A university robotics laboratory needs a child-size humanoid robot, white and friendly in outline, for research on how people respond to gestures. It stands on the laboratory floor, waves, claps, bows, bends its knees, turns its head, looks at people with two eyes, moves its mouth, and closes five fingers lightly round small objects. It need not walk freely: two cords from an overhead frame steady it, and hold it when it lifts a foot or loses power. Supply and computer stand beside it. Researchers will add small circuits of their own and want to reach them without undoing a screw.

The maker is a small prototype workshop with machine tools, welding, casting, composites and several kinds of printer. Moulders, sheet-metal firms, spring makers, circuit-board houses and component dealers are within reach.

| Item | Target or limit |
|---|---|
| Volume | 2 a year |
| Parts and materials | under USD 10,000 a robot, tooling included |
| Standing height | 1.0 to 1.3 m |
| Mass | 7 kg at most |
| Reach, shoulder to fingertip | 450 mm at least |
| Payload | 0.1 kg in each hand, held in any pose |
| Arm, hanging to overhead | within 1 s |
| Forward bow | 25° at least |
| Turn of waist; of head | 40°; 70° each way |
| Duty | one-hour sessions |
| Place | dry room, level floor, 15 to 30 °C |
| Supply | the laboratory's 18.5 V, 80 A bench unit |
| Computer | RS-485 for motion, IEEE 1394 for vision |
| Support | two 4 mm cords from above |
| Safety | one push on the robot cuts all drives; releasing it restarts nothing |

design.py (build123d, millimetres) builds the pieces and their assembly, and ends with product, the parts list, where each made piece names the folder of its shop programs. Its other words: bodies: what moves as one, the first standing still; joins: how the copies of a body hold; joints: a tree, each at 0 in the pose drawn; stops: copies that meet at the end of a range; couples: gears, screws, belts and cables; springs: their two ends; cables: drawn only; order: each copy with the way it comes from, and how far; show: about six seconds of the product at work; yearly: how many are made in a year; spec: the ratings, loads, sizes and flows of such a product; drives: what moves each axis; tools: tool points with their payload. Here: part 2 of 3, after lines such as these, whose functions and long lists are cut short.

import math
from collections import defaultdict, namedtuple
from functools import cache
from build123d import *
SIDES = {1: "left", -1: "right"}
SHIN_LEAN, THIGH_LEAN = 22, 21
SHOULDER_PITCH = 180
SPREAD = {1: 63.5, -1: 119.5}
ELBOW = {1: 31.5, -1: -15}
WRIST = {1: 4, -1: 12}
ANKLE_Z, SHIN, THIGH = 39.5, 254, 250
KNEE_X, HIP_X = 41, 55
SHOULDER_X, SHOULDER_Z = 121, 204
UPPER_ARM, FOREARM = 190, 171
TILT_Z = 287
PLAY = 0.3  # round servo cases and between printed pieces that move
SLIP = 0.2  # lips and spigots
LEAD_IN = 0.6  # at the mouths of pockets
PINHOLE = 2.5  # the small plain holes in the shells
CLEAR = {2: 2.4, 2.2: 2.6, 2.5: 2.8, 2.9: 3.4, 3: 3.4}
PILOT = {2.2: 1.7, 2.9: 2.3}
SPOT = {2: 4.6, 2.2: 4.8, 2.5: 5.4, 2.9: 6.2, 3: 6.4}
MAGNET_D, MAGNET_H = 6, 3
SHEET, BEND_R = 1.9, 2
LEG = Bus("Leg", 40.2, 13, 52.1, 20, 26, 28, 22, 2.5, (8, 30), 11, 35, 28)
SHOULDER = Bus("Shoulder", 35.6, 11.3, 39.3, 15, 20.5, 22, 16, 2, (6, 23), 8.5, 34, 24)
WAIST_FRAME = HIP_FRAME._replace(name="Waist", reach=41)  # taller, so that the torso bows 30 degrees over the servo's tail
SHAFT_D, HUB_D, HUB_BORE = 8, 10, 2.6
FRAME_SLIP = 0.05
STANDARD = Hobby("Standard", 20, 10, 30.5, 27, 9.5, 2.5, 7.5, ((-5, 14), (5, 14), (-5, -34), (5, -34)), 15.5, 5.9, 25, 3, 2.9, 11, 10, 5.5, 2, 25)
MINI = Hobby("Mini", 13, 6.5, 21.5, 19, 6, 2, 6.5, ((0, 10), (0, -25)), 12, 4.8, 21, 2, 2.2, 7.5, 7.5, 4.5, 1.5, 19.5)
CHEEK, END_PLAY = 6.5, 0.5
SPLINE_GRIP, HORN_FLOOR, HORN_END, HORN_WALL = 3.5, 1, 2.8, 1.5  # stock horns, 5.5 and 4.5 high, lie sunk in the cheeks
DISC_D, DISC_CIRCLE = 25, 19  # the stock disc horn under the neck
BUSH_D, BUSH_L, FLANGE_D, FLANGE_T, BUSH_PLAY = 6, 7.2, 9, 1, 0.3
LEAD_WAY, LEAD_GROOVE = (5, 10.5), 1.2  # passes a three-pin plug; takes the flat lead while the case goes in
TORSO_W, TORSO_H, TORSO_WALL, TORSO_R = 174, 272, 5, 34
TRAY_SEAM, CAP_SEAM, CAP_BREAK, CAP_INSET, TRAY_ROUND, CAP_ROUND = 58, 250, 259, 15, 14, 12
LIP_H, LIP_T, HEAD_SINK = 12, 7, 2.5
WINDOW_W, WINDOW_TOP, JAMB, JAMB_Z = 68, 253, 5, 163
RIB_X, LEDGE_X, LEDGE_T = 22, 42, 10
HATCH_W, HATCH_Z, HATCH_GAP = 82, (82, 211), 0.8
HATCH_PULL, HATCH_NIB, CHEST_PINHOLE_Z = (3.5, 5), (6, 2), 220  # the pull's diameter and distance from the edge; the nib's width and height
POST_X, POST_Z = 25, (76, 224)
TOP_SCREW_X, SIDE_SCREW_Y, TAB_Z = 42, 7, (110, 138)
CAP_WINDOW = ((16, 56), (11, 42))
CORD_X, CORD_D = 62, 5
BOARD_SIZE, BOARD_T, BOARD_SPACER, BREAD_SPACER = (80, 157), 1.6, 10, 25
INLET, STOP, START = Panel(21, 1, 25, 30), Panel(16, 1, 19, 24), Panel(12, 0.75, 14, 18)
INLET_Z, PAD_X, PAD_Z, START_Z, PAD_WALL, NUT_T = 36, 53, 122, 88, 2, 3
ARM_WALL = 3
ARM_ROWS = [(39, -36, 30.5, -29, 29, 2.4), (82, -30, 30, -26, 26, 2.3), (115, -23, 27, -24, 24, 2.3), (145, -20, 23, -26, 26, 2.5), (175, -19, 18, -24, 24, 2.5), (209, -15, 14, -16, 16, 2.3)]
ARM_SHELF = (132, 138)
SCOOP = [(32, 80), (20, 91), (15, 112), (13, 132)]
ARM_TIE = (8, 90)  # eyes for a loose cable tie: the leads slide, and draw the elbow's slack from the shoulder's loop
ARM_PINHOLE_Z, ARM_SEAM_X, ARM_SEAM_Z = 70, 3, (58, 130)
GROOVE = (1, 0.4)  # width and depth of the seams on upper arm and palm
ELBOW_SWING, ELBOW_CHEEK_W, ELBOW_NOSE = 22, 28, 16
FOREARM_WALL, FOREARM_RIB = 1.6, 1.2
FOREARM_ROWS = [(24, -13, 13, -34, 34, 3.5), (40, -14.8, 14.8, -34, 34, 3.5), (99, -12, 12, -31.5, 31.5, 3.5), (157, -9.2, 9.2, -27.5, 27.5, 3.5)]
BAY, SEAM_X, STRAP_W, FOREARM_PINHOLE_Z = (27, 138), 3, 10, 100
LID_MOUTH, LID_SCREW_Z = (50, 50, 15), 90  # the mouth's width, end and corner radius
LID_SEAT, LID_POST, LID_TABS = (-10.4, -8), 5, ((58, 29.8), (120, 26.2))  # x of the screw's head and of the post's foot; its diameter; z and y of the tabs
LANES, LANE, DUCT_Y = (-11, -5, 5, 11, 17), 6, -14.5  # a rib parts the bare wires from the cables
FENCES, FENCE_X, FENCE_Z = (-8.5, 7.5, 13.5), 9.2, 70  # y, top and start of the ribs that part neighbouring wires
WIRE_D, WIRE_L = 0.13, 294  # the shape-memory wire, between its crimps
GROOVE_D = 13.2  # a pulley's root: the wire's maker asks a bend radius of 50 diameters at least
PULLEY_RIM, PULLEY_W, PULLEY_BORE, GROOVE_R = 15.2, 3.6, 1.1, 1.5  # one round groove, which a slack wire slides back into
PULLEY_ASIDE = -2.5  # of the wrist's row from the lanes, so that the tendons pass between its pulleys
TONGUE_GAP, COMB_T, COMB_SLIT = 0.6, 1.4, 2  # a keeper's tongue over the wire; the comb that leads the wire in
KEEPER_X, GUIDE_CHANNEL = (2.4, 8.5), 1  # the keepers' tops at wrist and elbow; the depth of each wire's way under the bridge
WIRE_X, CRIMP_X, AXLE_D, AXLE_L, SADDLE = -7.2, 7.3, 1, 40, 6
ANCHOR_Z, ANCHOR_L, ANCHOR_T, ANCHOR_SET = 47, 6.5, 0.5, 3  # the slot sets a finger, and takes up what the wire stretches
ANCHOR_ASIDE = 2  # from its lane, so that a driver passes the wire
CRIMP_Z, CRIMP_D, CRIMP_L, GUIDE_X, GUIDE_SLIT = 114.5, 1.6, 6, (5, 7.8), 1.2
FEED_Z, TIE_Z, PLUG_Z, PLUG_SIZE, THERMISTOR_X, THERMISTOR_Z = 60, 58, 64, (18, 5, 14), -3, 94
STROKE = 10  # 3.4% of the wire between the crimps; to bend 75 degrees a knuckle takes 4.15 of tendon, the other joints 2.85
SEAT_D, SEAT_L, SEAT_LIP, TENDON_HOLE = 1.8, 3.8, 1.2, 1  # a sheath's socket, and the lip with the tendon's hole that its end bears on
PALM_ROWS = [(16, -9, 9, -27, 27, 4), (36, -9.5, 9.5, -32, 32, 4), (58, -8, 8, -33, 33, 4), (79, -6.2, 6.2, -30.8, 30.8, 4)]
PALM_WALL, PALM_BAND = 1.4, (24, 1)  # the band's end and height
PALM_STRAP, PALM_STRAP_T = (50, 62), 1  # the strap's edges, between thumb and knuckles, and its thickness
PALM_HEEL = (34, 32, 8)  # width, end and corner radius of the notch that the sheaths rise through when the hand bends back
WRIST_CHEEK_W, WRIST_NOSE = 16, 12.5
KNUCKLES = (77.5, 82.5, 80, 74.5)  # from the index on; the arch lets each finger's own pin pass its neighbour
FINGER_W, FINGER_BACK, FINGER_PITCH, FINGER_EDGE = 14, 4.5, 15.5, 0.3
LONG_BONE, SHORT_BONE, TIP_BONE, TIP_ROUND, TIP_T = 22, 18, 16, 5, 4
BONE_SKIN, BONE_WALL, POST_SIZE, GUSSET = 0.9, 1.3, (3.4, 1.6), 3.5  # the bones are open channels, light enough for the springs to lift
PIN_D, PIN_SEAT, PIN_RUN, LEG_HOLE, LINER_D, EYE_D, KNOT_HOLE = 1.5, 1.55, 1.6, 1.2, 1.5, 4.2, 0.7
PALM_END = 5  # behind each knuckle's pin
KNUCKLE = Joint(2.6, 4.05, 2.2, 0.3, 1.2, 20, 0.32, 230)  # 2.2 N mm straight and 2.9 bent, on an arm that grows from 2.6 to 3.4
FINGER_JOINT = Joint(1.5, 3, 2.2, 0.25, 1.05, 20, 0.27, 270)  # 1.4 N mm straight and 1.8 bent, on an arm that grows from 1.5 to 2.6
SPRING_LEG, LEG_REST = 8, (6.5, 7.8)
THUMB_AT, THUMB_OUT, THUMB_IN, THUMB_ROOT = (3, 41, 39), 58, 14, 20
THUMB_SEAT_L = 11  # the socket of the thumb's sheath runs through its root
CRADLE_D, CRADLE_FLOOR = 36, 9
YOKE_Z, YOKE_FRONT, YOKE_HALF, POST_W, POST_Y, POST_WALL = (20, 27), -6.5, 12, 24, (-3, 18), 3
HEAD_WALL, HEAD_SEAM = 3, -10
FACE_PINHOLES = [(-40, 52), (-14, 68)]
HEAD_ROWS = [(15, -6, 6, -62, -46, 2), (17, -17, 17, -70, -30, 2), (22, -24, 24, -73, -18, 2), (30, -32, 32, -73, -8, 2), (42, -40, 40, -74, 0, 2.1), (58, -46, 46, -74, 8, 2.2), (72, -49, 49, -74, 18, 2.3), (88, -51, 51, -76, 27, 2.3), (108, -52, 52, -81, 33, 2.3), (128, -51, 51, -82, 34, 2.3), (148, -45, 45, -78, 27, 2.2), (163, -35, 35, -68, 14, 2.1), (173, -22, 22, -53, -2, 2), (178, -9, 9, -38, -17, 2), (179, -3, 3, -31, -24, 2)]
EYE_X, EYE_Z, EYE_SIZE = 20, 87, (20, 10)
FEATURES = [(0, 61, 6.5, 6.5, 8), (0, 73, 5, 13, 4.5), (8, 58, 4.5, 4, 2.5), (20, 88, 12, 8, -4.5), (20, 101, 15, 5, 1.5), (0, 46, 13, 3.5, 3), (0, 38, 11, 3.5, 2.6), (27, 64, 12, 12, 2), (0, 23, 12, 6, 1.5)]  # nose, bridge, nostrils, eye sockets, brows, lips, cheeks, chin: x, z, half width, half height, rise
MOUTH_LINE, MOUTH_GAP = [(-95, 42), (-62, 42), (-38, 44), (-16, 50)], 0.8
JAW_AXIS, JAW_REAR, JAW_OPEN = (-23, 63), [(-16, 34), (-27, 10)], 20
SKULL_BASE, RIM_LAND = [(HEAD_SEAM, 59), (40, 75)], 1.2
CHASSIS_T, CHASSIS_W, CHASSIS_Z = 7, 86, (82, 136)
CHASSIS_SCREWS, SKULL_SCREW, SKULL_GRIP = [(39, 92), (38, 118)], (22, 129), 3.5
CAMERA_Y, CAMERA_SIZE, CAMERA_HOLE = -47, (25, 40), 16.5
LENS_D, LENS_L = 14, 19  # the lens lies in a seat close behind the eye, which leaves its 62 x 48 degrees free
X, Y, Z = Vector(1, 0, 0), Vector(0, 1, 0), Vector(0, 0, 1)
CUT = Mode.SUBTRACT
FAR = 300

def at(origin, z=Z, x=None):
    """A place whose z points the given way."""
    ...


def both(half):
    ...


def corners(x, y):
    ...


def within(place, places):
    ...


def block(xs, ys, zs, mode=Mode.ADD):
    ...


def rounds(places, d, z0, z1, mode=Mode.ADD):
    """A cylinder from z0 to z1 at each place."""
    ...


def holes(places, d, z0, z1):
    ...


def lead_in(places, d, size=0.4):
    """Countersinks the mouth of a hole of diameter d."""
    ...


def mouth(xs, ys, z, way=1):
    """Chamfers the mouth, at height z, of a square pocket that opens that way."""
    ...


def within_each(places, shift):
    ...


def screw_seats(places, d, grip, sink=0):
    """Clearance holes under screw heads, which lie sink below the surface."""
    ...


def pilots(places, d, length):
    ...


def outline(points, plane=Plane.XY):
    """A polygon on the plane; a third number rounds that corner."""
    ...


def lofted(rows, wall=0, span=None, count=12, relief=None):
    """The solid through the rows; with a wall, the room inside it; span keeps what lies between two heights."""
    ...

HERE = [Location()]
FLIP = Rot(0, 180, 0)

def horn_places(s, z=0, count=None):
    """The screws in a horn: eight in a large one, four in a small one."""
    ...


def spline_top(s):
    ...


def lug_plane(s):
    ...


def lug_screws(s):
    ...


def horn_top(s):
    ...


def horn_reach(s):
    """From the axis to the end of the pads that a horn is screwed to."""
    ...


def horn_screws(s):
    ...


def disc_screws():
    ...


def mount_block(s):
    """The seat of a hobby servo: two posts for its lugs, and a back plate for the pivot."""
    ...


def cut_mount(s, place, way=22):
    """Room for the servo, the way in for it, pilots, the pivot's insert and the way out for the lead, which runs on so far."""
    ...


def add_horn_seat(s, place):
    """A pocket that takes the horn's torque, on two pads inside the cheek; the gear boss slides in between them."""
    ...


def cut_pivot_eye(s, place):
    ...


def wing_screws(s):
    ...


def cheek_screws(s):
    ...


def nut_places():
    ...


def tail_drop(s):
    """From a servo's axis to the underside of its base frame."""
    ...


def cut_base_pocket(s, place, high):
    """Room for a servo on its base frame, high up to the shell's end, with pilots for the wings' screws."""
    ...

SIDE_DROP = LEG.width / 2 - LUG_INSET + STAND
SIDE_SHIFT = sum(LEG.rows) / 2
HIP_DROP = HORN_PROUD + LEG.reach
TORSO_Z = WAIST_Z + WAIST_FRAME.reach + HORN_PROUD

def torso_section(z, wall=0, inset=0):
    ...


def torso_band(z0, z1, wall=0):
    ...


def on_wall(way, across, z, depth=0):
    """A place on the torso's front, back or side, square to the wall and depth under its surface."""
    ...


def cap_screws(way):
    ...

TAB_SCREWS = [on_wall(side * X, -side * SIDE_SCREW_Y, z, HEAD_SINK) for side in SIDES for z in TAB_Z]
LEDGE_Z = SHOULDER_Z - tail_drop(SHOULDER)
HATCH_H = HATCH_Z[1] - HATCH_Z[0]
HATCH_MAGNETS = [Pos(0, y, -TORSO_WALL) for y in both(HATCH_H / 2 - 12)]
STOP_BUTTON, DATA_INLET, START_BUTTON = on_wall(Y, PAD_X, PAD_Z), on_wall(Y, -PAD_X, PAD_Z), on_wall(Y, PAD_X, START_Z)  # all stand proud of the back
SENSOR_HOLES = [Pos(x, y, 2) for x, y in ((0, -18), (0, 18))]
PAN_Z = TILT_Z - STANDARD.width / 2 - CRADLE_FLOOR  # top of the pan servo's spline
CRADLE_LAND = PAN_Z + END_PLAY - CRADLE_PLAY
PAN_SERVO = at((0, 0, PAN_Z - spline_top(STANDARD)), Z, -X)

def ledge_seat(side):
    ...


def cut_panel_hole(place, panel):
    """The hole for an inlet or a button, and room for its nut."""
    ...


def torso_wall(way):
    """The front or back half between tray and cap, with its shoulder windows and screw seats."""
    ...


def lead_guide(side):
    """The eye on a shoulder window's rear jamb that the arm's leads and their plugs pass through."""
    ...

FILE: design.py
def make_torso_back():
    with BuildPart() as back:
        add(torso_wall(Y))
        with BuildPart():  # ledges of the shoulder servos, on the side and the back
            add(torso_band(LEDGE_Z - LEDGE_T, LEDGE_Z))
            block(both(LEDGE_X), both(FAR), (0, FAR), CUT)
            block(both(FAR), (-FAR, PLAY - WINDOW_W / 2), (0, FAR), CUT)
            block(both(FAR), (-FAR, 0), (0, LEDGE_Z - LEDGE_T + PLAY), CUT)
        panels = (STOP_BUTTON, STOP), (START_BUTTON, START), (DATA_INLET, INLET)
        with BuildPart():  # flat pads where the back rounds off
            for place, panel in panels:
                rounds([place], panel.pad + 2 * PAD_WALL, -4 * TORSO_WALL, 0)
            add(torso_band(TRAY_SEAM, CAP_SEAM, TORSO_WALL - 1), mode=CUT)
        for place, panel in panels:
            cut_panel_hole(place, panel)
        for side in SIDES:
            holes(within(ledge_seat(side), wing_screws(SHOULDER)), PILOT[2.9], -LEDGE_T - SHEET, 0)
            with Locations(*[on_wall(side * X, 0, z, TORSO_WALL) for z in TAB_Z]):  # tabs that the front is screwed to
                block((-side * 14, side * 12), both(8), (-LIP_T, -SLIP))
                block((0, side * 12), both(8), (-SLIP, 1))
            add(lead_guide(side))
        pilots(TAB_SCREWS, 2.9, 9.5)
    return back.part


def make_torso_top():
    deck, s = TORSO_H - TORSO_WALL, STANDARD
    seat = PAN_Z - s.top
    with BuildPart() as cap:
        loft([torso_section(CAP_SEAM), torso_section(CAP_BREAK), torso_section(TORSO_H, inset=CAP_INSET)], ruled=True)
        fillet([e for e in cap.edges() if e.bounding_box().size.Z < 0.01 and e.center().Z > CAP_SEAM + 1], CAP_ROUND)
        with BuildPart():  # lintels of the shoulder windows
            x = TORSO_W / 2
            for side in SIDES:
                lintel = [(side * (x - 10), CAP_SEAM), (side * x, CAP_SEAM), (side * x, WINDOW_TOP + 1, 4), (side * (x - 10), CAP_BREAK + 5)]
                extrude(outline(lintel, Plane.XZ), amount=WINDOW_W / 2 + JAMB, both=True)
        with BuildPart():  # lips behind the front and the back
            add(torso_band(CAP_SEAM - LIP_H, CAP_SEAM, TORSO_WALL + SLIP))
            block(both(TOP_SCREW_X + 7), both(FAR), (0, FAR), Mode.INTERSECT)
        loft([torso_section(CAP_SEAM - LIP_H, TORSO_WALL + LIP_T), torso_section(CAP_BREAK + 1, TORSO_WALL + LIP_T), torso_section(deck, TORSO_WALL + LIP_T, 6)], ruled=True, mode=CUT)
        block(both(FAR), both(WINDOW_W / 2), (0, WINDOW_TOP), CUT)
        with BuildSketch(Plane.XY.offset(TORSO_H)):
            (x0, x1), (y0, y1) = CAP_WINDOW
            with Locations(*corners((x0 + x1) / 2, (y0 + y1) / 2)):
                RectangleRounded(x1 - x0, y1 - y0, 4)
            with Locations(*[(x, 0) for x in both(CORD_X)]):  # eyes for the two support cords
                Circle(CORD_D / 2)
        extrude(amount=-TORSO_WALL - 2, mode=CUT)
        block(both(x0 - 1), (-s.nose - s.ear - 4, s.tail + s.ear + 4), (seat - 9, deck))  # the pan servo's well
        rounds(HERE, CRADLE_D + 6, deck - 4, deck)
        with Locations(PAN_SERVO):
            pocket = both(s.width / 2 + PLAY), (-s.tail - PLAY, s.nose + PLAY)
            block(*pocket, both(2 * s.fork), CUT)
            block(pocket[0], (-s.tail - s.ear - PLAY, s.nose + s.ear + PLAY), (lug_plane(s), 2 * s.fork), CUT)
            mouth(*pocket, lug_plane(s))
            block(both(LEAD_WAY[0] / 2), (-s.tail - PLAY - LEAD_GROOVE, -s.tail), both(2 * s.fork), CUT)  # the lead's way down past the case
            pilots(lug_screws(s), s.screw, 11)
        holes(HERE, CRADLE_D, CRADLE_LAND, TORSO_H)  # guides the cradle's rim
        lead_in([Pos(0, 0, TORSO_H)], CRADLE_D)
        holes(HERE, DISC_D + 2, PAN_Z - 3, TORSO_H)
        pilots(cap_screws(Y) + cap_screws(-Y), 2.9, 9.5)
    return cap.part


def make_chest_hatch():
    edge = HATCH_H / 2 - HATCH_GAP
    with BuildPart() as hatch:
        with BuildSketch():
            RectangleRounded(HATCH_W - 2 * HATCH_GAP, 2 * edge, 1)
            with Locations((0, -edge)):
                Rectangle(HATCH_NIB[0], 2 * HATCH_NIB[1])
            with Locations((0, edge - HATCH_PULL[1])):
                Circle(HATCH_PULL[0] / 2, mode=CUT)
        extrude(amount=-TORSO_WALL)
        chamfer(hatch.edges().group_by(Axis.Z)[-1], 0.6)
        holes(HATCH_MAGNETS, MAGNET_D + 0.2, 0, MAGNET_H)
    return hatch.part


# ================================================================ arm
ARM_SEAT = at((0, 0, tail_drop(SHOULDER)), -Z, Y)
ARM_AXIS = at((0, 0, 0), Y, -X)  # a servo's axes in an arm link: horn toward +y, case toward the shoulder
ELBOW_SERVO = Pos(0, 0, UPPER_ARM) * ARM_AXIS
WRIST_SERVO = Pos(0, 0, FOREARM) * ARM_AXIS
WRAP_R = (GROOVE_D + WIRE_D) / 2  # to the middle of the wire
PULLEY_ROOM, PULLEY_SLOT = PULLEY_RIM / 2 + PLAY, PULLEY_W + 2 * PLAY
AXLES = [at((WIRE_X + WRAP_R, 0, BAY[1] - PULLEY_ROOM), Y), at((CRIMP_X - WRAP_R, 0, BAY[0] + PULLEY_ROOM), Y)]  # at the wrist, at the elbow
PULLEY_Y = [y + PULLEY_ASIDE for y in LANES], LANES
AXLE_SPAN = AXLES[0].position - AXLES[1].position
SLANT = math.degrees(math.asin(2 * WRAP_R / AXLE_SPAN.length) + math.atan2(AXLE_SPAN.X, AXLE_SPAN.Z))  # of the strand from the top of one pulley to the underside of the other
AXLE_Y = [(LANES[0] + LANES[-1]) / 2 + y for y in both(AXLE_L / 2)]
CRIMP_RUN = CRIMP_Z - STROKE - PLAY, CRIMP_Z + CRIMP_L + PLAY
GUIDE_Z = CRIMP_RUN[0] - FOREARM_RIB, CRIMP_RUN[1] + FOREARM_RIB
GUIDE_Y = DUCT_Y, LANES[-1] + 1 + FOREARM_RIB
BRIDGE_LEAD = GUIDE_X[0] - 0.4, GUIDE_Z[0] + 2  # x and z of the fine leads that cross under the bridge
ANCHORS = [at((WIRE_X - ANCHOR_T, y + ANCHOR_ASIDE, ANCHOR_Z), X, Z) for y in LANES]
BULKHEAD_SEATS = [at((CRIMP_X, y, BAY[1]), -Z) for y in LANES]
SEAT_END = BAY[1] + SEAT_LIP + SEAT_L
LID_SCREW = at((LID_SEAT[0], 0, LID_SCREW_Z), -X)
FINGER_PLUG = Pos(0, DUCT_Y - FOREARM_RIB - PLUG_SIZE[1] / 2, PLUG_Z)
THERMISTOR = Pos(THERMISTOR_X, DUCT_Y, THERMISTOR_Z)


def cheeks(s, width, nose, root):
    """The two cheeks of a fork round a hobby servo, from nose behind the axis to root before it."""
    with BuildPart() as fork:
        plan = [(-width / 2, root), (-width / 2, -nose, width / 2 - 0.1), (width / 2, -nose, width / 2 - 0.1), (width / 2, root)]
        for side in (1, -1):
            extrude(outline(plan, Plane.XY.offset(side * s.fork)), amount=side * CHEEK)
    return fork.part


def make_upper_arm():
    s, (shelf, shelf_end) = STANDARD, ARM_SHELF
    bay = UPPER_ARM - s.tail - s.ear
    with BuildPart() as arm:
        add(lofted(ARM_ROWS))
        with BuildPart(mode=CUT):  # the seam down its front and its back
            block([ARM_SEAM_X + x for x in both(GROOVE[0] / 2)], both(FAR), ARM_SEAM_Z)
            add(lofted(ARM_ROWS, GROOVE[1]), mode=CUT)
        with BuildPart(mode=CUT):  # the hollow, less the seat of the servo's frame
            add(lofted(ARM_ROWS, ARM_WALL, (ARM_ROWS[0][0] + ARM_WALL, shelf)))
            block(both(FAR), both(SHOULDER.half + 1), (0, tail_drop(SHOULDER) + ARM_WALL), CUT)
            holes(within(ARM_SEAT, wing_screws(SHOULDER)), 7, -11.5, 0)
        with BuildSketch(Plane.XZ):
            with BuildLine():
                Spline((50, SCOOP[0][1] - 8), *SCOOP)
                Polyline(SCOOP[-1], (50, shelf), (50, SCOOP[0][1] - 8))
            make_face()
            Polygon((s.width / 2 + 1, shelf_end), (50, shelf_end), (50, FAR), (-s.width / 2, FAR), (-s.width / 2, bay), (s.width / 2 + 1, bay), align=None)
        extrude(amount=FAR, both=True, mode=CUT)
        with BuildPart(mode=CUT):  # the forearm swings round the tongue's end
            block(both(FAR), both(FAR), (UPPER_ARM, FAR))
            holes([ELBOW_SERVO], 2 * ELBOW_SWING, -FAR, FAR)
        add(ELBOW_SERVO * mount_block(s))
        block((-s.width / 2 - 1, 0), both(lug_plane(s)), (UPPER_ARM, UPPER_ARM + s.nose + s.ear))  # joins the tongue to the far post
        cut_mount(s, ELBOW_SERVO)
        holes([ELBOW_SERVO], 2 * (horn_reach(s) + 1), lug_plane(s) + s.above, FAR)  # the horn's pads swing here
        cut_base_pocket(SHOULDER, ARM_SEAT, tail_drop(SHOULDER) - ARM_ROWS[0][0])
        block((-9, 6), both(25), (0, ARM_ROWS[0][0] + ARM_WALL + 1), CUT)  # the leads pass the servo here
        holes([at((ARM_TIE[0], 0, ARM_TIE[1]), Y)], PINHOLE, -40, 40)
        holes([at((0, 0, ARM_PINHOLE_Z), -X)], PINHOLE, 0, 40)
    return arm.part


def way_in(axle, radius, ys):
    """The room that something round on an axle takes as it drops into the trough."""
    with BuildPart() as room:
        with BuildSketch(Plane.XZ.offset(-ys[0])):
            with Locations((axle.position.X + SADDLE, axle.position.Z)):
                SlotCenterToCenter(2 * SADDLE, 2 * radius)
        extrude(amount=ys[0] - ys[1])
    return room.part


def pulley_keeper(axle, way, row, top):
    """A cradle round a row of pulleys, at the end of the trough that lies that way: a saddle for the axle on each side of a pulley, a tongue in each groove, and a comb before them.."""
    x, _, z = axle.position
    with BuildPart() as keeper:
        block((-FAR, top), AXLE_Y, (z - way * (PULLEY_ROOM + COMB_T), z + way * PULLEY_ROOM))
        for y in row:
            add(way_in(axle, PULLEY_ROOM, (y - PULLEY_SLOT / 2, y + PULLEY_SLOT / 2)), mode=CUT)
            with Locations(at((0, y, z), X, Y)):
                mouth(both(PULLEY_SLOT / 2), both(PULLEY_ROOM - LEAD_IN), top)
        for y in row:
            tongue = y - FOREARM_RIB / 2, y + FOREARM_RIB / 2
            block((x - PULLEY_ROOM, top), tongue, (z, z + way * (PULLEY_ROOM + FOREARM_WALL)))
            add(way_in(axle, WRAP_R + TONGUE_GAP, tongue), mode=CUT)
            block((x - WRAP_R - TONGUE_GAP, FAR), (y - COMB_SLIT / 2, y + COMB_SLIT / 2), (z, z - way * FAR), CUT)
    return keeper.part


def forearm_fittings():
    """What stands in the forearm's trough."""
    z0, z1 = BAY
    with BuildPart() as fittings:
        block(both(FAR), both(FAR), (z1, z1 + FOREARM_WALL))  # the bulkhead
        block((0, GUIDE_X[0]), GUIDE_Y, (z1, z1 + FOREARM_WALL), CUT)  # air passes from the lid's mouth to the wrist
        jog = z1 - 2 * PULLEY_ROOM
        block((-FAR, GUIDE_X[1]), (DUCT_Y - FOREARM_RIB, DUCT_Y), (z0, jog))  # the cable duct's rib, which steps round the wrist's first pulley
        block((-FAR, GUIDE_X[1]), (AXLE_Y[0], PULLEY_Y[0][0] - PULLEY_SLOT / 2), (jog - COMB_T, z1))
        block((-FAR, GUIDE_X[1]), (AXLE_Y[0], DUCT_Y), (jog - COMB_T, jog))
        for axle, way, row, top in zip(AXLES, (1, -1), PULLEY_Y, KEEPER_X):
            add(pulley_keeper(axle, way, row, top))
            add(way_in(axle, AXLE_D / 2 + 0.05, AXLE_Y), mode=CUT)
        shelf = DUCT_Y, LANES[-1] + LANE
        block((-FAR, WIRE_X - ANCHOR_T), shelf, (z0, ANCHOR_Z + 4))  # the anchors' shelf, and room for them to slide under the comb
        block((WIRE_X - ANCHOR_T, WIRE_X + 2), shelf, (ANCHOR_Z - ANCHOR_SET - SPOT[2.2] / 2, ANCHOR_Z), CUT)
        for y in FENCES:
            block((-FAR, FENCE_X), (y - FOREARM_RIB / 2, y + FOREARM_RIB / 2), (FENCE_Z, GUIDE_Z[0]))
        block(GUIDE_X, GUIDE_Y, GUIDE_Z)  # the bridge that guides the crimps, the channels for the wires under it, and its far leg
        for y in PULLEY_Y[0]:
            block((GUIDE_X[0], GUIDE_X[0] + GUIDE_CHANNEL), (y - COMB_SLIT / 2, y + COMB_SLIT / 2), GUIDE_Z, CUT)
        block((-FAR, GUIDE_X[0]), (GUIDE_Y[1] - FOREARM_RIB / 2, GUIDE_Y[1] + FOREARM_RIB / 2), GUIDE_Z)
        rounds([LID_SCREW], SPOT[2.2] + 2 * FOREARM_WALL, LID_SEAT[0] - LID_SEAT[1], 10)
        block((-FAR, 0), (-spline_top(MINI), lug_plane(MINI)), (FOREARM - MINI.tail - MINI.ear, FOREARM))  # the wrist servo's bed
        add(lofted(FOREARM_ROWS, FOREARM_WALL / 2), mode=Mode.INTERSECT)
    return fittings.part


def cut_sheath_seats(places, depth=SEAT_L):
    """Each place is where a tendon leaves its seat, along z: behind the lip, the socket that the sheath is pushed home in."""
    holes(places, TENDON_HOLE, -SEAT_LIP, 0)
    holes(places, SEAT_D, -SEAT_LIP - depth, -SEAT_LIP)


def make_forearm():
    s, (z0, z1), end = MINI, BAY, FOREARM_ROWS[-1][0]
    beyond, lanes = z1 + FOREARM_WALL, [Pos(CRIMP_X, y) for y in LANES]
    with BuildPart() as arm:
        add(lofted(FOREARM_ROWS))
        add(lofted(FOREARM_ROWS, FOREARM_WALL, (z0, end - FOREARM_WALL)), mode=CUT)
        block((SEAM_X, FAR), both(FAR), BAY, CUT)
        add(forearm_fittings())
        add(ARM_AXIS * cheeks(STANDARD, ELBOW_CHEEK_W - 6, ELBOW_NOSE, z0))
        add(ARM_AXIS * cheeks(STANDARD, ELBOW_CHEEK_W, ELBOW_CHEEK_W / 2, FOREARM_ROWS[0][0] - 8))
        add_horn_seat(STANDARD, ARM_AXIS)
        cut_pivot_eye(STANDARD, ARM_AXIS)
        with BuildPart():  # the bar that holds the sheaths' sockets
            block((GUIDE_X[0], FAR), (DUCT_Y, FAR), (beyond, SEAT_END))
            add(lofted(FOREARM_ROWS, FOREARM_WALL / 2), mode=Mode.INTERSECT)
        block((s.width / 2 - 2, FAR), (-s.fork, s.fork + 2), (SEAT_END, FAR), CUT)  # the sheaths run over the wrist servo
        with BuildPart():  # its seat, with a round nose for them to bend over
            add(WRIST_SERVO * mount_block(s))
            w, nose = s.width / 2, FOREARM + s.nose + s.ear
            extrude(outline([(-w, 0), (w, 0), (w, nose, s.ear), (-w, nose)], Plane.XZ), amount=FAR, both=True, mode=Mode.INTERSECT)
        block((FOREARM_ROWS[-1][1] + 0.2, 0), both(STRAP_W / 2), (end - 1, FOREARM + s.nose + 4))  # a strap covers its back
        cut_mount(s, WRIST_SERVO, 1)
        block(both(FAR), (s.fork + 1, FAR), (FOREARM - s.tail - s.ear - PLAY, FAR), CUT)  # takes the feather off the servo's way in
        block(both(LEAD_WAY[0] / 2), (-s.fork - 5, DUCT_Y + 3), (beyond, FOREARM - s.tail - PLAY), CUT)  # its lead crosses to the duct
        block(both(LEAD_WAY[1] / 2), (-s.fork - 5, DUCT_Y - 3), (z1, beyond), CUT)
        holes(lanes, CRIMP_D + 0.4, *CRIMP_RUN)
        with Locations(*lanes):
            block((0, 2), both(CRIMP_D / 2 + 0.2), CRIMP_RUN, CUT)
            block((-GUIDE_SLIT / 2, 2), both(GUIDE_SLIT / 2), GUIDE_Z, CUT)
        cut_sheath_seats(BULKHEAD_SEATS)
        rib = [(x, TIE_Z) for x in both(3)] + [(-9.5, FEED_Z), BRIDGE_LEAD, (THERMISTOR_X, THERMISTOR_Z - 5)]  # eyes for a cable tie and the fine leads
        holes([at((x, DUCT_Y, z), Y) for x, z in rib], PINHOLE, -FOREARM_RIB, 0)
        holes([at((0, 0, FOREARM_PINHOLE_Z), side * Y) for side in SIDES], PINHOLE, 25, 40)
        pilots(within_each(ANCHORS, Pos(0, 0, ANCHOR_T)), 2.2, 4.5)
        screw_seats([LID_SCREW], 2.2, LID_SEAT[1] - LID_SEAT[0], 5)
    return arm.part


def make_forearm_lid():
    z0, z1 = BAY
    wide, end, corner = LID_MOUTH
    with BuildPart() as lid:
        add(lofted(FOREARM_ROWS, span=(z0 + PLAY, z1 - PLAY)))
        add(lofted(FOREARM_ROWS, FOREARM_WALL), mode=CUT)
        block((-FAR, SEAM_X), both(FAR), both(FAR), CUT)
        for x, wall in ((0, FOREARM_WALL + SLIP), (SEAM_X + SLIP, FOREARM_WALL / 2)):  # tabs that enter the trough, and their roots
            with BuildPart():
                for (z, y), side in ((tab, side) for tab in LID_TABS for side in SIDES):
                    block((x, SEAM_X + 2), (side * y, side * FAR), (z - 5, z + 5))
                add(lofted(FOREARM_ROWS, wall), mode=Mode.INTERSECT)
        with BuildPart():  # the screw's post, and a pad that keeps the crimps in their grooves
            rounds([LID_SCREW], LID_POST, -30, LID_SEAT[0] - LID_SEAT[1])
            block((CRIMP_X + CRIMP_D / 2 + SLIP, FAR), GUIDE_Y, CRIMP_RUN)
            add(lofted(FOREARM_ROWS, FOREARM_WALL / 2), mode=Mode.INTERSECT)
        extrude(outline([(-wide / 2, 0), (wide / 2, 0), (wide / 2, end, corner), (-wide / 2, end, corner)], Plane.YZ), amount=20, mode=CUT)
        pilots([LID_SCREW], 2.2, 9.5)
    return lid.part


def make_pulley():
    with BuildPart() as pulley:
        with BuildSketch(Plane.XZ):
            with Locations((PULLEY_BORE / 2, 0)):
                Rectangle((PULLEY_RIM - PULLEY_BORE) / 2, PULLEY_W, align=(Align.MIN, Align.CENTER))
            with Locations((GROOVE_D / 2 + GROOVE_R, 0)):
                Circle(GROOVE_R, mode=CUT)
        revolve(axis=Axis.Z)
    return pulley.part


def make_wire_anchor():
    """The slotted terminal that is crimped to the fixed end of a shape-memory wire."""
    with BuildPart() as anchor:
        with BuildSketch():
            SlotCenterToCenter(ANCHOR_SET, SPOT[2.2])
            SlotCenterToCenter(ANCHOR_SET, CLEAR[2.2] - 0.2, mode=CUT)
        extrude(amount=ANCHOR_T)
        block((ANCHOR_L - 3, ANCHOR_L), both(0.9), (0, ANCHOR_T))
        block((ANCHOR_L - 2.5, ANCHOR_L), both(0.9), (0, 1.2))
    return anchor.part


# ================================================================ hand: z along the finger, x toward the palm, y the pin
PIN_AXIS = at((0, 0, 0), Y, X)
INNER_W = FINGER_W - 2 * (BONE_WALL + PLAY)  # the palm's ears and the short bone lie between the walls of the others
INNER_EAR = FINGER_BACK - BONE_SKIN - PLAY


def knuckles(thumb_side):
    """The first joint of the thumb, then of the fingers from the index on."""
    x, y, z = THUMB_AT
    thumb = Pos(x, thumb_side * y, z) * Rot(-thumb_side * THUMB_OUT, 0, 0) * Rot(0, THUMB_IN, 0)
    return [thumb] + [Pos(0, thumb_side * (1.5 - k) * FINGER_PITCH, z) for k, z in enumerate(KNUCKLES)]


def leg_y(j):
    return j.turns * j.pitch / 2


def leg_hole():
    """Place and depth of the hole in the palm for a knuckle spring's leg, which bears on its back."""
    return Pos(LEG_HOLE / 2 - KNUCKLE.radius - KNUCKLE.wire / 2, -leg_y(KNUCKLE), -PALM_END), SPRING_LEG - PALM_END + 1


def finger_channel(outer, z0, z1, pins):
    """A channel with a pair of ears at each pin. Its back ends at the pins, where it butts on the next and stops the finger straight."""
    width, ear = (FINGER_W, FINGER_BACK) if outer else (INNER_W, INNER_EAR)
    with BuildPart() as channel:
        with BuildSketch(Plane.XZ):
            Polygon((-FINGER_BACK, z0), (ear, z0), (ear, z1), (-FINGER_BACK, z1), align=None)
            with Locations(*[(0, z) for z in pins]):
                Circle(ear)
        extrude(amount=width / 2, both=True)
        chamfer([e for group in (0, -1) for e in channel.edges().group_by(Axis.Y)[group]], FINGER_EDGE)
        for xs, zs in (((BONE_SKIN - FINGER_BACK, FAR), (z0, z1)), (both(FAR), (-FAR, z0)), (both(FAR), (z1, FAR))):
            block(xs, both(width / 2 - BONE_WALL), zs, CUT)
        axes = [Pos(0, 0, z) * PIN_AXIS for z in pins]
        holes(axes, PIN_SEAT if outer else PIN_RUN, *both(width))
        if outer:
            lead_in([p * turn * Pos(0, 0, width / 2) for p in axes for turn in (Location(), FLIP)], PIN_SEAT, 0.2)
    return channel.part


def eye(j, pin, way):
    """The mouth of the tendon's eye before the pin at height pin (way 1) or behind it (way -1), facing the pin."""
    return Pos(j.off, 0, pin + way * (j.before if way > 0 else j.behind)) * Rot(90 + 90 * way, 0, 0)

def add_joint_fittings(j, pin, way, width, bore=LINER_D):
    """In a bone, beside a pin: the post that holds the tendon's liner, its gusset, and the rib that the spring's leg presses on."""
    (wide, thick), floor = POST_SIZE, BONE_SKIN - FINGER_BACK
    with Locations(eye(j, pin, way)):
        block((floor - j.off, 0), both(wide / 2), (-thick, 0))
        rounds(HERE, EYE_D, -thick, 0)
        holes(HERE, bore, -thick, 0)
    back = eye(j, pin, way).position.Z + way * thick
    extrude(outline([(floor, back), (j.off - LINER_D, back), (floor, back + way * GUSSET)], Plane.XZ), amount=BONE_WALL / 2, both=True)
    block((floor, -j.radius - j.wire / 2), both(width / 2 - BONE_WALL), [pin + way * z for z in LEG_REST])


def make_finger_bone(length):
    outer = length == LONG_BONE
    width = FINGER_W if outer else INNER_W
    with BuildPart() as bone:
        add(finger_channel(outer, 0, length, (0, length)))
        add_joint_fittings(KNUCKLE if outer else FINGER_JOINT, 0, 1, width)
        add_joint_fittings(FINGER_JOINT, length, -1, width)
    return bone.part


def make_finger_tip():
    def plan(wall):
        w, z, r = FINGER_W / 2 - wall, TIP_BONE - wall, TIP_ROUND - wall
        return outline([(-w, 1), (w, 1), (w, z, r), (-w, z, r)], Plane.YZ.offset(-FINGER_BACK))

    with BuildPart() as tip:
        extrude(plan(0), amount=2 * FINGER_BACK)
        chamfer([e for group in (0, -1) for e in tip.edges().group_by(Axis.X)[group] if e.center().Z > 2], FINGER_EDGE)
        extrude(Pos(BONE_SKIN, 0) * plan(BONE_WALL), amount=2 * FINGER_BACK, mode=CUT)
        add(finger_channel(True, 0, LEG_REST[0], (0,)))
        extrude(outline([(FINGER_BACK, 2), (TIP_T - FINGER_BACK, TIP_BONE), (FINGER_BACK, TIP_BONE)], Plane.XZ), amount=FINGER_W, both=True, mode=CUT)
        add_joint_fittings(FINGER_JOINT, 0, 1, FINGER_W, KNOT_HOLE)  # the tendon's knot bears on this post
    return tip.part


def make_spring(j):
    with BuildPart() as spring:
        rounds([PIN_AXIS], 2 * j.radius + j.wire, *both(leg_y(j) + j.wire / 2))
        holes([PIN_AXIS], 2 * j.radius - j.wire, -FINGER_W, FINGER_W)
        for way in (1, -1):
            rounds([Pos(-j.radius, way * leg_y(j))], j.wire - 0.002, 0, way * SPRING_LEG)
    return spring.part


def make_palm_strap():
    """The elastic that holds the payload in the palm, drawn across the empty hand from edge to edge."""
    with BuildPart() as strap:
        add(lofted(PALM_ROWS, -FRAME_SLIP - PALM_STRAP_T, PALM_STRAP, count=8))
        add(lofted(PALM_ROWS, -FRAME_SLIP, count=8), mode=CUT)
        block((-FAR, 0), both(FAR), both(FAR), CUT)
    return strap.part


def make_palm(thumb_side):
    thumb, *fingers = knuckles(thumb_side)
    wrist, face, seat = PALM_ROWS[0][0], -PALM_END, eye(KNUCKLE, 0, -1)

    def cut_arch(z):
        """Ends the palm, finger by finger, at z from each knuckle."""
        for k, place in enumerate(fingers):
            ys = -FINGER_PITCH / 2 - (k == 3) * FINGER_W, FINGER_PITCH / 2 + (k == 0) * FINGER_W
            with Locations(place):
                block(both(FAR), [thumb_side * y for y in ys], (z, FAR), CUT)

    with BuildPart() as palm:
        add(lofted(PALM_ROWS, count=8))
        cut_arch(face)
        with BuildPart(mode=CUT):  # grooves between the fingers, along the back
            for k in (-1, 0, 1):
                block((-FAR, 0), [k * FINGER_PITCH + y for y in both(GROOVE[0] / 2)], (PALM_BAND[0], min(KNUCKLES) + face - 2))
            add(lofted(PALM_ROWS, GROOVE[1], count=8), mode=CUT)
        with BuildPart():  # the band across the back
            add(lofted(PALM_ROWS, -PALM_BAND[1], (0, PALM_BAND[0]), count=8))
            block((-3, FAR), both(FAR), both(FAR), CUT)
        add(ARM_AXIS * cheeks(MINI, WRIST_CHEEK_W, WRIST_NOSE, wrist + 5))
        with Locations(thumb):
            block((-FINGER_BACK, KNUCKLE.off + EYE_D / 2), (-thumb_side * (FINGER_W / 2 + 3), thumb_side * FINGER_W / 2), (-THUMB_ROOT - 1, face))
        with BuildPart(mode=CUT):  # the tendons' room, open toward the wrist
            add(lofted(PALM_ROWS, PALM_WALL, count=8))
            cut_arch(face - 2)
            for side in (1, -1):
                block(both(FAR), (side * (MINI.fork - 0.5), side * FAR), (0, wrist + 6), CUT)
            for k in (-1, 0, 1):  # walls behind the steps of the arch
                block(both(FAR), [k * FINGER_PITCH + y for y in both(PALM_WALL)], (min(KNUCKLES) + face - 2, FAR), CUT)
            with Locations(*within_each(fingers, seat)):  # bosses for the sheaths' sockets
                block(both(FAR), both(EYE_D / 2), (-SEAT_LIP - SEAT_L, 0), CUT)
        wide, end, corner = PALM_HEEL
        extrude(outline([(-wide / 2, wrist), (wide / 2, wrist), (wide / 2, end, corner), (-wide / 2, end, corner)], Plane.YZ), amount=20, mode=CUT)
        for knuckle in (thumb, *fingers):
            add(knuckle * finger_channel(False, face - 1, 0, (0,)))
            rounds([knuckle * seat], EYE_D, -SEAT_LIP - 1, 0)
            cut_sheath_seats([knuckle * seat], THUMB_SEAT_L if knuckle is thumb else SEAT_L)
            place, depth = leg_hole()
            holes([knuckle * place], LEG_HOLE, -depth, 0)
        add_horn_seat(MINI, ARM_AXIS)
        cut_pivot_eye(MINI, ARM_AXIS)
    return palm.part


# ================================================================ neck and head; their origin lies on the tilt axis
TILT_SERVO = at((0, 0, 0), -X, -Z)
PAN_HORN = Pos(0, 0, -TILT_Z) * PAN_SERVO * Rot(0, 0, 90)
JAW_SERVO = at((0, *JAW_AXIS), -X, Y)
CHEEK_SCREWS = [at((-STANDARD.fork - CHEEK, y, sum(YOKE_Z) / 2), -X) for y in (YOKE_FRONT + 3.5, YOKE_HALF - 5)]
FACE_SCREWS = [at((side * x, HEAD_SEAM + CHASSIS_T, z), Y) for x, z in CHASSIS_SCREWS for side in SIDES]
SKULL_SCREWS = [at((x, HEAD_SEAM + CHASSIS_T + SKULL_GRIP, SKULL_SCREW[1]), Y) for x in both(SKULL_SCREW[0])]
CAMERAS = [at((x, CAMERA_Y, EYE_Z), Y, -X) for x in both(EYE_X)]
CAMERA_SCREWS = [Pos(0, y, BOARD_T) for y in both(CAMERA_HOLE)]


def make_neck_cradle():
    s = STANDARD
    floor = -s.width / 2
    with BuildPart() as cradle:
        add(TILT_SERVO * mount_block(s))
        block((-lug_plane(s), spline_top(s)), (-s.nose - s.ear + 3, s.tail + s.ear), (floor - 3, floor + 1))
        block((-lug_plane(s), spline_top(s) - 8), (-s.nose - s.ear + 3, s.tail + s.ear), (-floor - 1, -floor + 2))
        rounds(HERE, CRADLE_D - PLAY, floor - CRADLE_FLOOR + END_PLAY, floor - PLAY)
        cut_mount(s, TILT_SERVO)
        holes([PAN_HORN], DISC_D + SLIP, 0, horn_top(s))  # it stands on the disc horn
        lead_in([Pos(0, 0, floor - CRADLE_FLOOR + END_PLAY) * FLIP], DISC_D + SLIP)
        holes(HERE, SPOT[3], -FAR, FAR)  # a driver reaches the hub screw
        pilots(within(PAN_HORN, disc_screws()), 2.2, 6.5)
    return cradle.part


def neck_cheek_plan(x):
    return outline([(-16, -8, 7.5), (16, -8, 7.5), (16, 4), (YOKE_HALF, YOKE_Z[1]), (-YOKE_HALF, YOKE_Z[1]), (-16, 4)], Plane.YZ.offset(x))


def make_neck_cheek():
    with BuildPart() as cheek:
        extrude(neck_cheek_plan(-STANDARD.fork), amount=-CHEEK)
        add_horn_seat(STANDARD, TILT_SERVO)
        screw_seats(CHEEK_SCREWS, 2.9, CHEEK)
    return cheek.part


def make_neck_post():
    s, (y0, y1), (z0, z1) = STANDARD, POST_Y, CHASSIS_Z
    with BuildPart() as post:
        extrude(neck_cheek_plan(s.fork), amount=CHEEK)
        extrude(outline([(YOKE_FRONT, YOKE_Z[0]), (YOKE_HALF - 3, YOKE_Z[0]), (YOKE_HALF, YOKE_Z[1]), (YOKE_FRONT, YOKE_Z[1])], Plane.YZ), amount=s.fork, both=True)
        extrude(outline([(-POST_W / 2, y0, 4), (POST_W / 2, y0, 4), (POST_W / 2, y1, 6), (-POST_W / 2, y1, 6)], Plane.XY.offset(YOKE_Z[1])), amount=z0 + 6 - YOKE_Z[1])
        with BuildSketch(Plane.XZ.offset(-HEAD_SEAM)):  # the plate that face and skull are screwed to
            with Locations((0, (z0 + z1) / 2)):
                RectangleRounded(CHASSIS_W, z1 - z0, 8)
            with Locations(*[(x, EYE_Z + 16) for x in both(EYE_X)]):
                RectangleRounded(18, 22, 3, mode=CUT)
        extrude(amount=-CHASSIS_T)
        block(both(POST_W / 2), (y0 - 1, y0 + 4), (z0, z0 + 6))
        add(JAW_SERVO * mount_block(MINI))
        block((-lug_plane(MINI), POST_W / 2), (JAW_AXIS[0] + 5, y0 + 2), (JAW_AXIS[1] + 2, JAW_AXIS[1] + MINI.tail + MINI.ear))
        cut_mount(MINI, JAW_SERVO)
        block(both(POST_W / 2 - POST_WALL), (y0 + POST_WALL + 1, y1 - POST_WALL), (YOKE_Z[1] + 3, z0 + 7), CUT)  # cable way
        block(both(POST_W / 2 - POST_WALL - 1), (y1 - POST_WALL - 1, y1), (YOKE_Z[1] + 3, YOKE_Z[1] + 20), CUT)
        cut_pivot_eye(s, TILT_SERVO)
        pilots(CHEEK_SCREWS, 2.9, 13)
        screw_seats(FACE_SCREWS, 2.9, CHASSIS_T)
        pilots(SKULL_SCREWS, 2.9, 9.5)
    return post.part


def face_relief(x, z, least=-FAR, most=FAR):
    return sum(min(max(rise, least), most) * math.exp(-((x - cx) / w) ** 2 - ((z - cz) / h) ** 2) for x0, cz, w, h, rise in FEATURES for cx in {x0, -x0})


@cache
def head_skin():
    return lofted(HEAD_ROWS, count=56, relief=face_relief)


@cache
def head_room():
    """The skin, drawn in by a wall on every side; it follows the eye sockets, and leaves nose and lips solid."""
    low, high, widest = HEAD_ROWS[0][0], HEAD_ROWS[-1][0], max(r[2] for r in HEAD_ROWS)
    rows = []
    for z, x0, x1, y0, y1, n in HEAD_ROWS:
        wall = HEAD_WALL * min(1, 1.5 * x1 / widest)
        rows.append((low + HEAD_WALL + (z - low) * (1 - 2 * HEAD_WALL / (high - low)), x0 + wall, x1 - wall, y0 + wall, y1 - wall, n))
    return lofted(rows, count=36, relief=lambda x, z: face_relief(x, z, most=0))


@cache
def head_shell():
    with BuildPart() as shell:
        add(head_skin())
        add(head_room(), mode=CUT)
    return shell.part


def blunt_rim(a, b):
    """Takes the feather off the inside of a rim that runs from a to b across the head; the piece lies on the left of that line."""
    along = Vector(0, b[0] - a[0], b[1] - a[1]).normalized()
    plane = Plane(Vector(0, *a), X, X.cross(along)).offset(RIM_LAND)
    add(Solid.extrude((head_room() & Face.make_rect(FAR, FAR, plane)).face(), -2 * RIM_LAND * plane.z_dir), mode=CUT)


def make_face_shell():
    with BuildPart() as face:
        with BuildPart():  # lugs for the neck post, and posts for the cameras
            for place in FACE_SCREWS:
                x, _, z = place.position
                block((x - math.copysign(4, x), math.copysign(FAR, x)), (HEAD_SEAM - 9, HEAD_SEAM), (z - 4, z + 4))
            rounds([c * p for c in CAMERAS for p in CAMERA_SCREWS], 6, -60, -BOARD_T)
            add(head_skin(), mode=Mode.INTERSECT)
        add(head_shell())
        below = [(y, z + MOUTH_GAP / 2) for y, z in MOUTH_LINE[:-1]] + [(HEAD_SEAM, MOUTH_LINE[-1][1] + 7), (HEAD_SEAM, FAR), (FAR, FAR), (FAR, 0), (MOUTH_LINE[0][0], 0)]
        extrude(outline(below, Plane.YZ), amount=FAR, both=True, mode=CUT)
        with BuildSketch(Plane.XZ.offset(-CAMERA_Y)):
            with Locations(*[(x, EYE_Z) for x in both(EYE_X)]):
                Ellipse(EYE_SIZE[0] / 2, EYE_SIZE[1] / 2)
        extrude(amount=50, mode=CUT)
        holes(CAMERAS, LENS_D + 2 * PLAY, -LENS_L - PLAY, 0)
        holes([at((0, y, z), X) for y, z in FACE_PINHOLES], PINHOLE, *both(FAR))
        pilots(FACE_SCREWS, 2.9, 13)
        pilots([c * p for c in CAMERAS for p in CAMERA_SCREWS], 2.2, 6.5)
    return face.part


def make_skull_cover():
    with BuildPart() as cover:
        with BuildPart():
            rounds(SKULL_SCREWS, 10, -SKULL_GRIP, 50)
            add(head_skin(), mode=Mode.INTERSECT)
        add(head_shell())
        extrude(outline([*SKULL_BASE, (SKULL_BASE[1][0], FAR), (HEAD_SEAM, FAR)], Plane.YZ), amount=FAR, both=True, mode=Mode.INTERSECT)
        blunt_rim(*SKULL_BASE)
        block(both(POST_W / 2 + PLAY), (HEAD_SEAM, POST_Y[1] + PLAY), (0, CHASSIS_Z[0] + 7), CUT)
        screw_seats(SKULL_SCREWS, 2.9, SKULL_GRIP, 50)
    return cover.part


def make_jaw():
    y, z = JAW_AXIS
    chin = [(v, w - MOUTH_GAP / 2) for v, w in MOUTH_LINE] + JAW_REAR + [(MOUTH_LINE[0][0], JAW_REAR[-1][1])]
    with BuildPart() as jaw:
        add(head_shell())
        extrude(outline(chin, Plane.YZ), amount=FAR, both=True, mode=Mode.INTERSECT)
        blunt_rim(*JAW_REAR[::-1])
        with BuildPart():  # two arms up to the servo
            for side in SIDES:
                arm = [(y - 8, z + WRIST_NOSE, 7.5), (y + 8, z + WRIST_NOSE, 7.5), (y + 8, z - 10), (y + 3, 34), (y - 6, 16), (y - 24, 16), (y - 8, z - 14)]
                extrude(outline(arm, Plane.YZ.offset(side * MINI.fork)), amount=side * CHEEK)
            add(head_skin(), mode=Mode.INTERSECT)
        add_horn_seat(MINI, JAW_SERVO)
        cut_pivot_eye(MINI, JAW_SERVO)
    return jaw.part


# ================================================================ electrics
BOARD_HOLES = corners(POST_X, (POST_Z[1] - POST_Z[0]) / 2)
BOARD_CORNER, BOARD_HOLE_D = 3, 3.2


def make_driver_board():
    with BuildPart() as board:
        with BuildSketch():
            RectangleRounded(*BOARD_SIZE, BOARD_CORNER)
            with Locations(*BOARD_HOLES):
                Circle(BOARD_HOLE_D / 2, mode=CUT)
        extrude(amount=BOARD_T)
    return board.part


def make_breadboard():
    with BuildPart() as board:
        with BuildSketch():
            RectangleRounded(58, BOARD_SIZE[1], 3)
            with Locations(*BOARD_HOLES):
                Circle(CLEAR[3] / 2, mode=CUT)
        extrude(amount=1)
        block(both(27), both(70), (1, 9.5))
        block(both(1.27), both(70), (6.5, 9.5), CUT)
        with Locations((-14, 0, 9.5), (14, 0, 9.5)):
            with GridLocations(0, 5.08, 1, 26):
                Box(18, 1.2, 4, mode=CUT)
    return board.part


def make_orientation_sensor():
    with BuildPart() as sensor:
        with BuildSketch():
            RectangleRounded(12, 42, 3)
        extrude(amount=2)
        block(both(13), both(14), (0, 11))
        block(both(6), both(2), (8, 11), CUT)
        screw_seats(SENSOR_HOLES, 2.2, 2)
    return sensor.part


def make_camera():
    """A board camera with an M12 x 0.5 lens; it looks along -z."""
    with BuildPart() as camera:
        block(*map(both, (CAMERA_SIZE[0] / 2, CAMERA_SIZE[1] / 2)), (0, BOARD_T))
        block(both(11), both(9), (-8, 0))
        rounds(HERE, LENS_D, -LENS_L, -8)
        holes(HERE, 8, -LENS_L, 1 - LENS_L)
        block(both(5), (4, 11), (BOARD_T, BOARD_T + 5))
        block(both(3.5), (6, 9), (BOARD_T + 1, BOARD_T + 5), CUT)
        screw_seats(CAMERA_SCREWS, 2.2, BOARD_T)
    return camera.part


def make_inlet(pin, *rings):
    """An SP21 panel socket, M21 x 1; each ring is a radius and a number of pins."""
    d = INLET.thread
    with BuildPart() as inlet:
        rounds(HERE, d + 5, 0, 2.5)
        rounds(HERE, d, -12, 11)
        holes(HERE, d - 3, 1, 11)
        block(both(1), (d / 2 - 3, d / 2 - 1), (1, 11))
        rounds([Rot(0, 0, 360 * (k + 0.5) / count) * Pos(radius, 0) for radius, count in rings for k in range(count)], pin, -16, 8)
    return inlet.part


def make_button(panel, head, neck, high):
    """A panel push button with two solder lugs; its head stands from neck to high."""
    with BuildPart() as button:
        rounds(HERE, panel.thread + 4, 0, 3)
        rounds(HERE, panel.thread, -22, 0)
        rounds(HERE, min(head, panel.thread), 3, neck)
        rounds(HERE, head, neck, high)
        fillet(button.edges().sort_by(Axis.Z)[-1], (high - neck) / 2)
        for x in both(panel.thread / 4):
            block((x - 0.3, x + 0.3), both(1.4), (-28, -22))
    return button.part


def make_finger_plug():
    """A mated pair of keyed eight-pole plugs on a 2 mm pitch."""
    wide, thick, long = PLUG_SIZE
    with BuildPart() as plug:
        block(both(wide / 2), both(thick / 2), (0, long))
        block(both(2), (-thick / 2, 1 - thick / 2), (0, long / 2), CUT)
        with Locations(Pos(0, 0, 0), Pos(0, 0, long)):
            with GridLocations(2, 0, 8, 1):
                Box(1.4, 1.6, 4, mode=CUT)
    return plug.part


def make_thermistor():
    with BuildPart() as bead:
        block(both(1.5), (0, 1.5), both(2))
        fillet(bead.edges().group_by(Axis.Y)[-1], 0.7)
    return bead.part


def make_panel_nut(panel):
    with BuildPart() as nut:
        with BuildSketch():
            RegularPolygon(panel.nut / 2, 6, major_radius=False)
            Circle(panel.thread / 2, mode=CUT)
        extrude(amount=NUT_T)
    return nut.part


# ================================================================ where the links stand
def leg_links(side):
    foot = Pos(side * KNEE_X, 0, 0)
    shin = foot * Pos(0, 0, ANKLE_Z) * Rot(SHIN_LEAN, 0, 0)
    thigh = shin * Pos(0, 0, SHIN) * Rot(-SHIN_LEAN - THIGH_LEAN, 0, 0)
    hip = thigh * Pos(side * (HIP_X - KNEE_X), 0, THIGH) * Rot(THIGH_LEAN, 0, 0)
    return foot, shin, thigh, hip


PELVIS = Pos(-HIP_X, 0, HIP_DROP) * leg_links(1)[3]
TORSO = PELVIS * Pos(0, 0, TORSO_Z)
HEAD = TORSO * Pos(0, 0, TILT_Z)


def arm_links(side):
    shoulder = TORSO * Pos(side * SHOULDER_X, 0, SHOULDER_Z) * Rot(-SHOULDER_PITCH, 0, 0) * at((0, 0, 0), -Z, -side * X)
    upper = shoulder * Rot(0, -SPREAD[side], 0)
    fore = upper * Pos(0, 0, UPPER_ARM) * Rot(0, ELBOW[side], 0)
    hand = fore * Pos(0, 0, FOREARM) * Rot(0, WRIST[side], 0)
    return shoulder, upper, fore, hand


# ================================================================ copies, joints and the order of assembly
PLACES, BODIES = defaultdict(list), defaultdict(list, pelvis=[])
JOINTS, DRIVES, JOINS, COUPLES, SPRINGS, STOPS, CABLES, TOOLS = [], [], [], [], [], [], [], []
SCREWS = {
    "Horn screw": ("ISO4762", 2.5, 5), "Long horn screw": ("ISO4762", 2.5, 6), "Small horn screw": ("ISO4762", 2, 5), "Lug screw": ("ISO7380", 2.5, 6), "Floor screw": ("ISO7380", 2.5, 8),
    "Short screw": ("ISO7045", 3, 6), "Hub screw": ("ISO7045", 3, 8), "Long screw": ("ISO7045", 3, 12), "Mini hub screw": ("ISO7045", 2, 6),
    "Frame screw": ("TAPPING", 2.9, 13), "Shell screw": ("TAPPING", 2.9, 9.5), "Web screw": ("TAPPING", 2.2, 9.5), "Small screw": ("TAPPING", 2.2, 6.5), "Anchor screw": ("TAPPING", 2.2, 4.5),
}
# The servos' makers give only the stall torque, the bus servos' at 18.5 V. For the lasting one stands half of it on the bus servos
# and a third on the hobby servos: with the payload, a level forearm asks 0.46 N m of the elbow's lasting 0.6
STALLS = {"Leg": (10.4, 2, 270), "Waist": (6.3, 2, 380), "Shoulder": (2.74, 2, 360), "Standard": (1.8, 3, 400), "Mini": (0.4, 3, 400)}
RATINGS = {name: (round(stall / share, 3), stall, speed) for name, (stall, share, speed) in STALLS.items()}  # N m lasting, N m at stall, degrees a second


def point(place, *local):
    return [round(v, 3) for v in (place * Pos(*local) if local else place).position]


def way(place, local=Z):
    return [round(v, 5) for v in (place * Pos(local)).position - place.position]


def put(piece, body, *places):
    """Records copies of a piece on a body, and gives their names."""
    names = [f"{piece}-{len(PLACES[piece]) + k + 1}" for k in range(len(places))]
    PLACES[piece] += places
    BODIES[body] += names
    return names


def step(names, place, local=Z, travel=40):
    return [{"put": names, "from": way(place, local), "travel": travel}]


def first(names):
    return [{"put": names}]


def group(name, steps, place, local=Z, travel=80):
    return [{"group": name, "steps": steps}, *step([f"@{name}"], place, local, travel)]


def fit(piece, body, link, places, travel=None):
    """Puts screws or other small parts in along their own axes: one step for each direction."""
    steps = {}
    for place in within(link, places):
        steps.setdefault(tuple(way(place)), step([], place, Z, travel or SCREWS[piece][2] + 2))[0]["put"] += put(piece, body, place)
    return [s[0] for s in steps.values()]


def names_in(steps):
    return [name for s in steps for name in s["put"]]


def hinge(name, on, moves, place, local, limits, now=0):
    JOINTS.append({"name": name, "type": "hinge", "on": on, "moves": moves, "at": point(place), "axis": way(place, local), "range": [v - now for v in limits]})


def drive(joint, s, case, output):
    rated, peak, speed = RATINGS[s.name]
    DRIVES.append({"joint": joint, "by": case + output, "rated": rated, "peak": peak, "speed": speed})
    return case + output


def bus_servo(s, joint, case_body, horn_body, fixed, turned):
    return drive(joint, s, put(f"{s.name} servo", case_body, fixed), put(f"{s.name} horn", horn_body, turned))


def with_idler(s, case_body, horn_body, fixed, turned):
    unit = put(f"{s.name} idler hub", case_body, fixed * FLIP) + put(f"{s.name} idler disc", horn_body, turned * FLIP)
    return step(unit, fixed, -Z, 10) + fit("Hub screw", case_body, fixed * FLIP, [Pos(0, 0, s.face - HUB_BORE)])


def on_base_frame(s, body, fixed):
    """Screws a base frame to a servo's tail; gives the frame's place and the steps."""
    seat = fixed * at((0, -tail_drop(s), 0), Y, Z)
    return seat, step(put(f"{s.name} base frame", body, seat), seat, -Z, 20) + fit("Lug screw", body, seat, cheek_screws(s))


def on_side_frame(joint, body, fixed, side):
    seat = fixed * at((side * SIDE_DROP, -SIDE_SHIFT, 0), -side * X, Z)
    frame, nuts = put("Side frame", body, seat), fit("Clinch nut", body, seat, nut_places(), 15)
    JOINS.extend([nut, *frame, "press"] for nut in names_in(nuts))
    return group(f"{joint} frame", first(frame) + nuts, seat, -Z, 20) + fit("Lug screw", body, seat, cheek_screws(LEG))


def hinge_frame(s, body, turned, travel=30):
    """A hinge frame that stands round a servo's axis, its web toward +y; it comes onto what its web is screwed to."""
    web = turned * at((0, s.reach, 0), -Y, Z)
    return web, step(put(f"{s.name} hinge frame", body, web), web, Z, travel)


def horn_screw(s):
    return "Small horn screw" if s is SHOULDER else "Horn screw" if s is LEG else "Long horn screw"


def closed(s, body, turned):
    """The screws through both cheeks of a hinge frame, into horn and idler."""
    z = s.face + FRAME_SLIP + s.sheet
    reached = [p for p in horn_places(s, z) if s is not WAIST_FRAME or p.position.Y > 1 - s.circle / 2]  # the pelvis hides the waist's lowest hole
    return fit(horn_screw(s), body, turned, reached + within(FLIP, horn_places(s, z, 4)))


def hobby_servo(s, joint, case_body, horn_body, fixed, turned, pivot=True):
    """Seats a hobby servo, and the insert for the pivot behind it."""
    unit = drive(joint, s, put(f"{s.name} servo", case_body, fixed), put(f"{s.name} shaft", horn_body, turned))
    steps = step(unit, fixed, Z, 50) + fit("Shell screw" if s is STANDARD else "Small screw", case_body, fixed, lug_screws(s))
    if pivot:
        insert = fit("Insert", case_body, fixed * FLIP, [Pos(0, 0, spline_top(s))], 6)
        return insert + steps, names_in(insert)[0]
    return steps, None


def hub_screw(s, body, turned):
    return fit("Short screw" if s is STANDARD else "Mini hub screw", body, turned, [Pos(0, 0, spline_top(s) + HORN_FLOOR)])


def hobby_horn(s, body, turned):
    steps = step(put(f"{s.name} horn", body, turned), turned, Z, 35)
    return steps + fit("Small screw", body, turned, horn_screws(s)) + hub_screw(s, body, turned)


def pivot(s, body, fixed):
    place = fixed * FLIP * Pos(0, 0, spline_top(s))
    return fit("Pivot bush", body, place, HERE, 10) + fit("Long screw", body, place, [Pos(0, 0, BUSH_L + FLANGE_T)])


SERVO_AT = {}
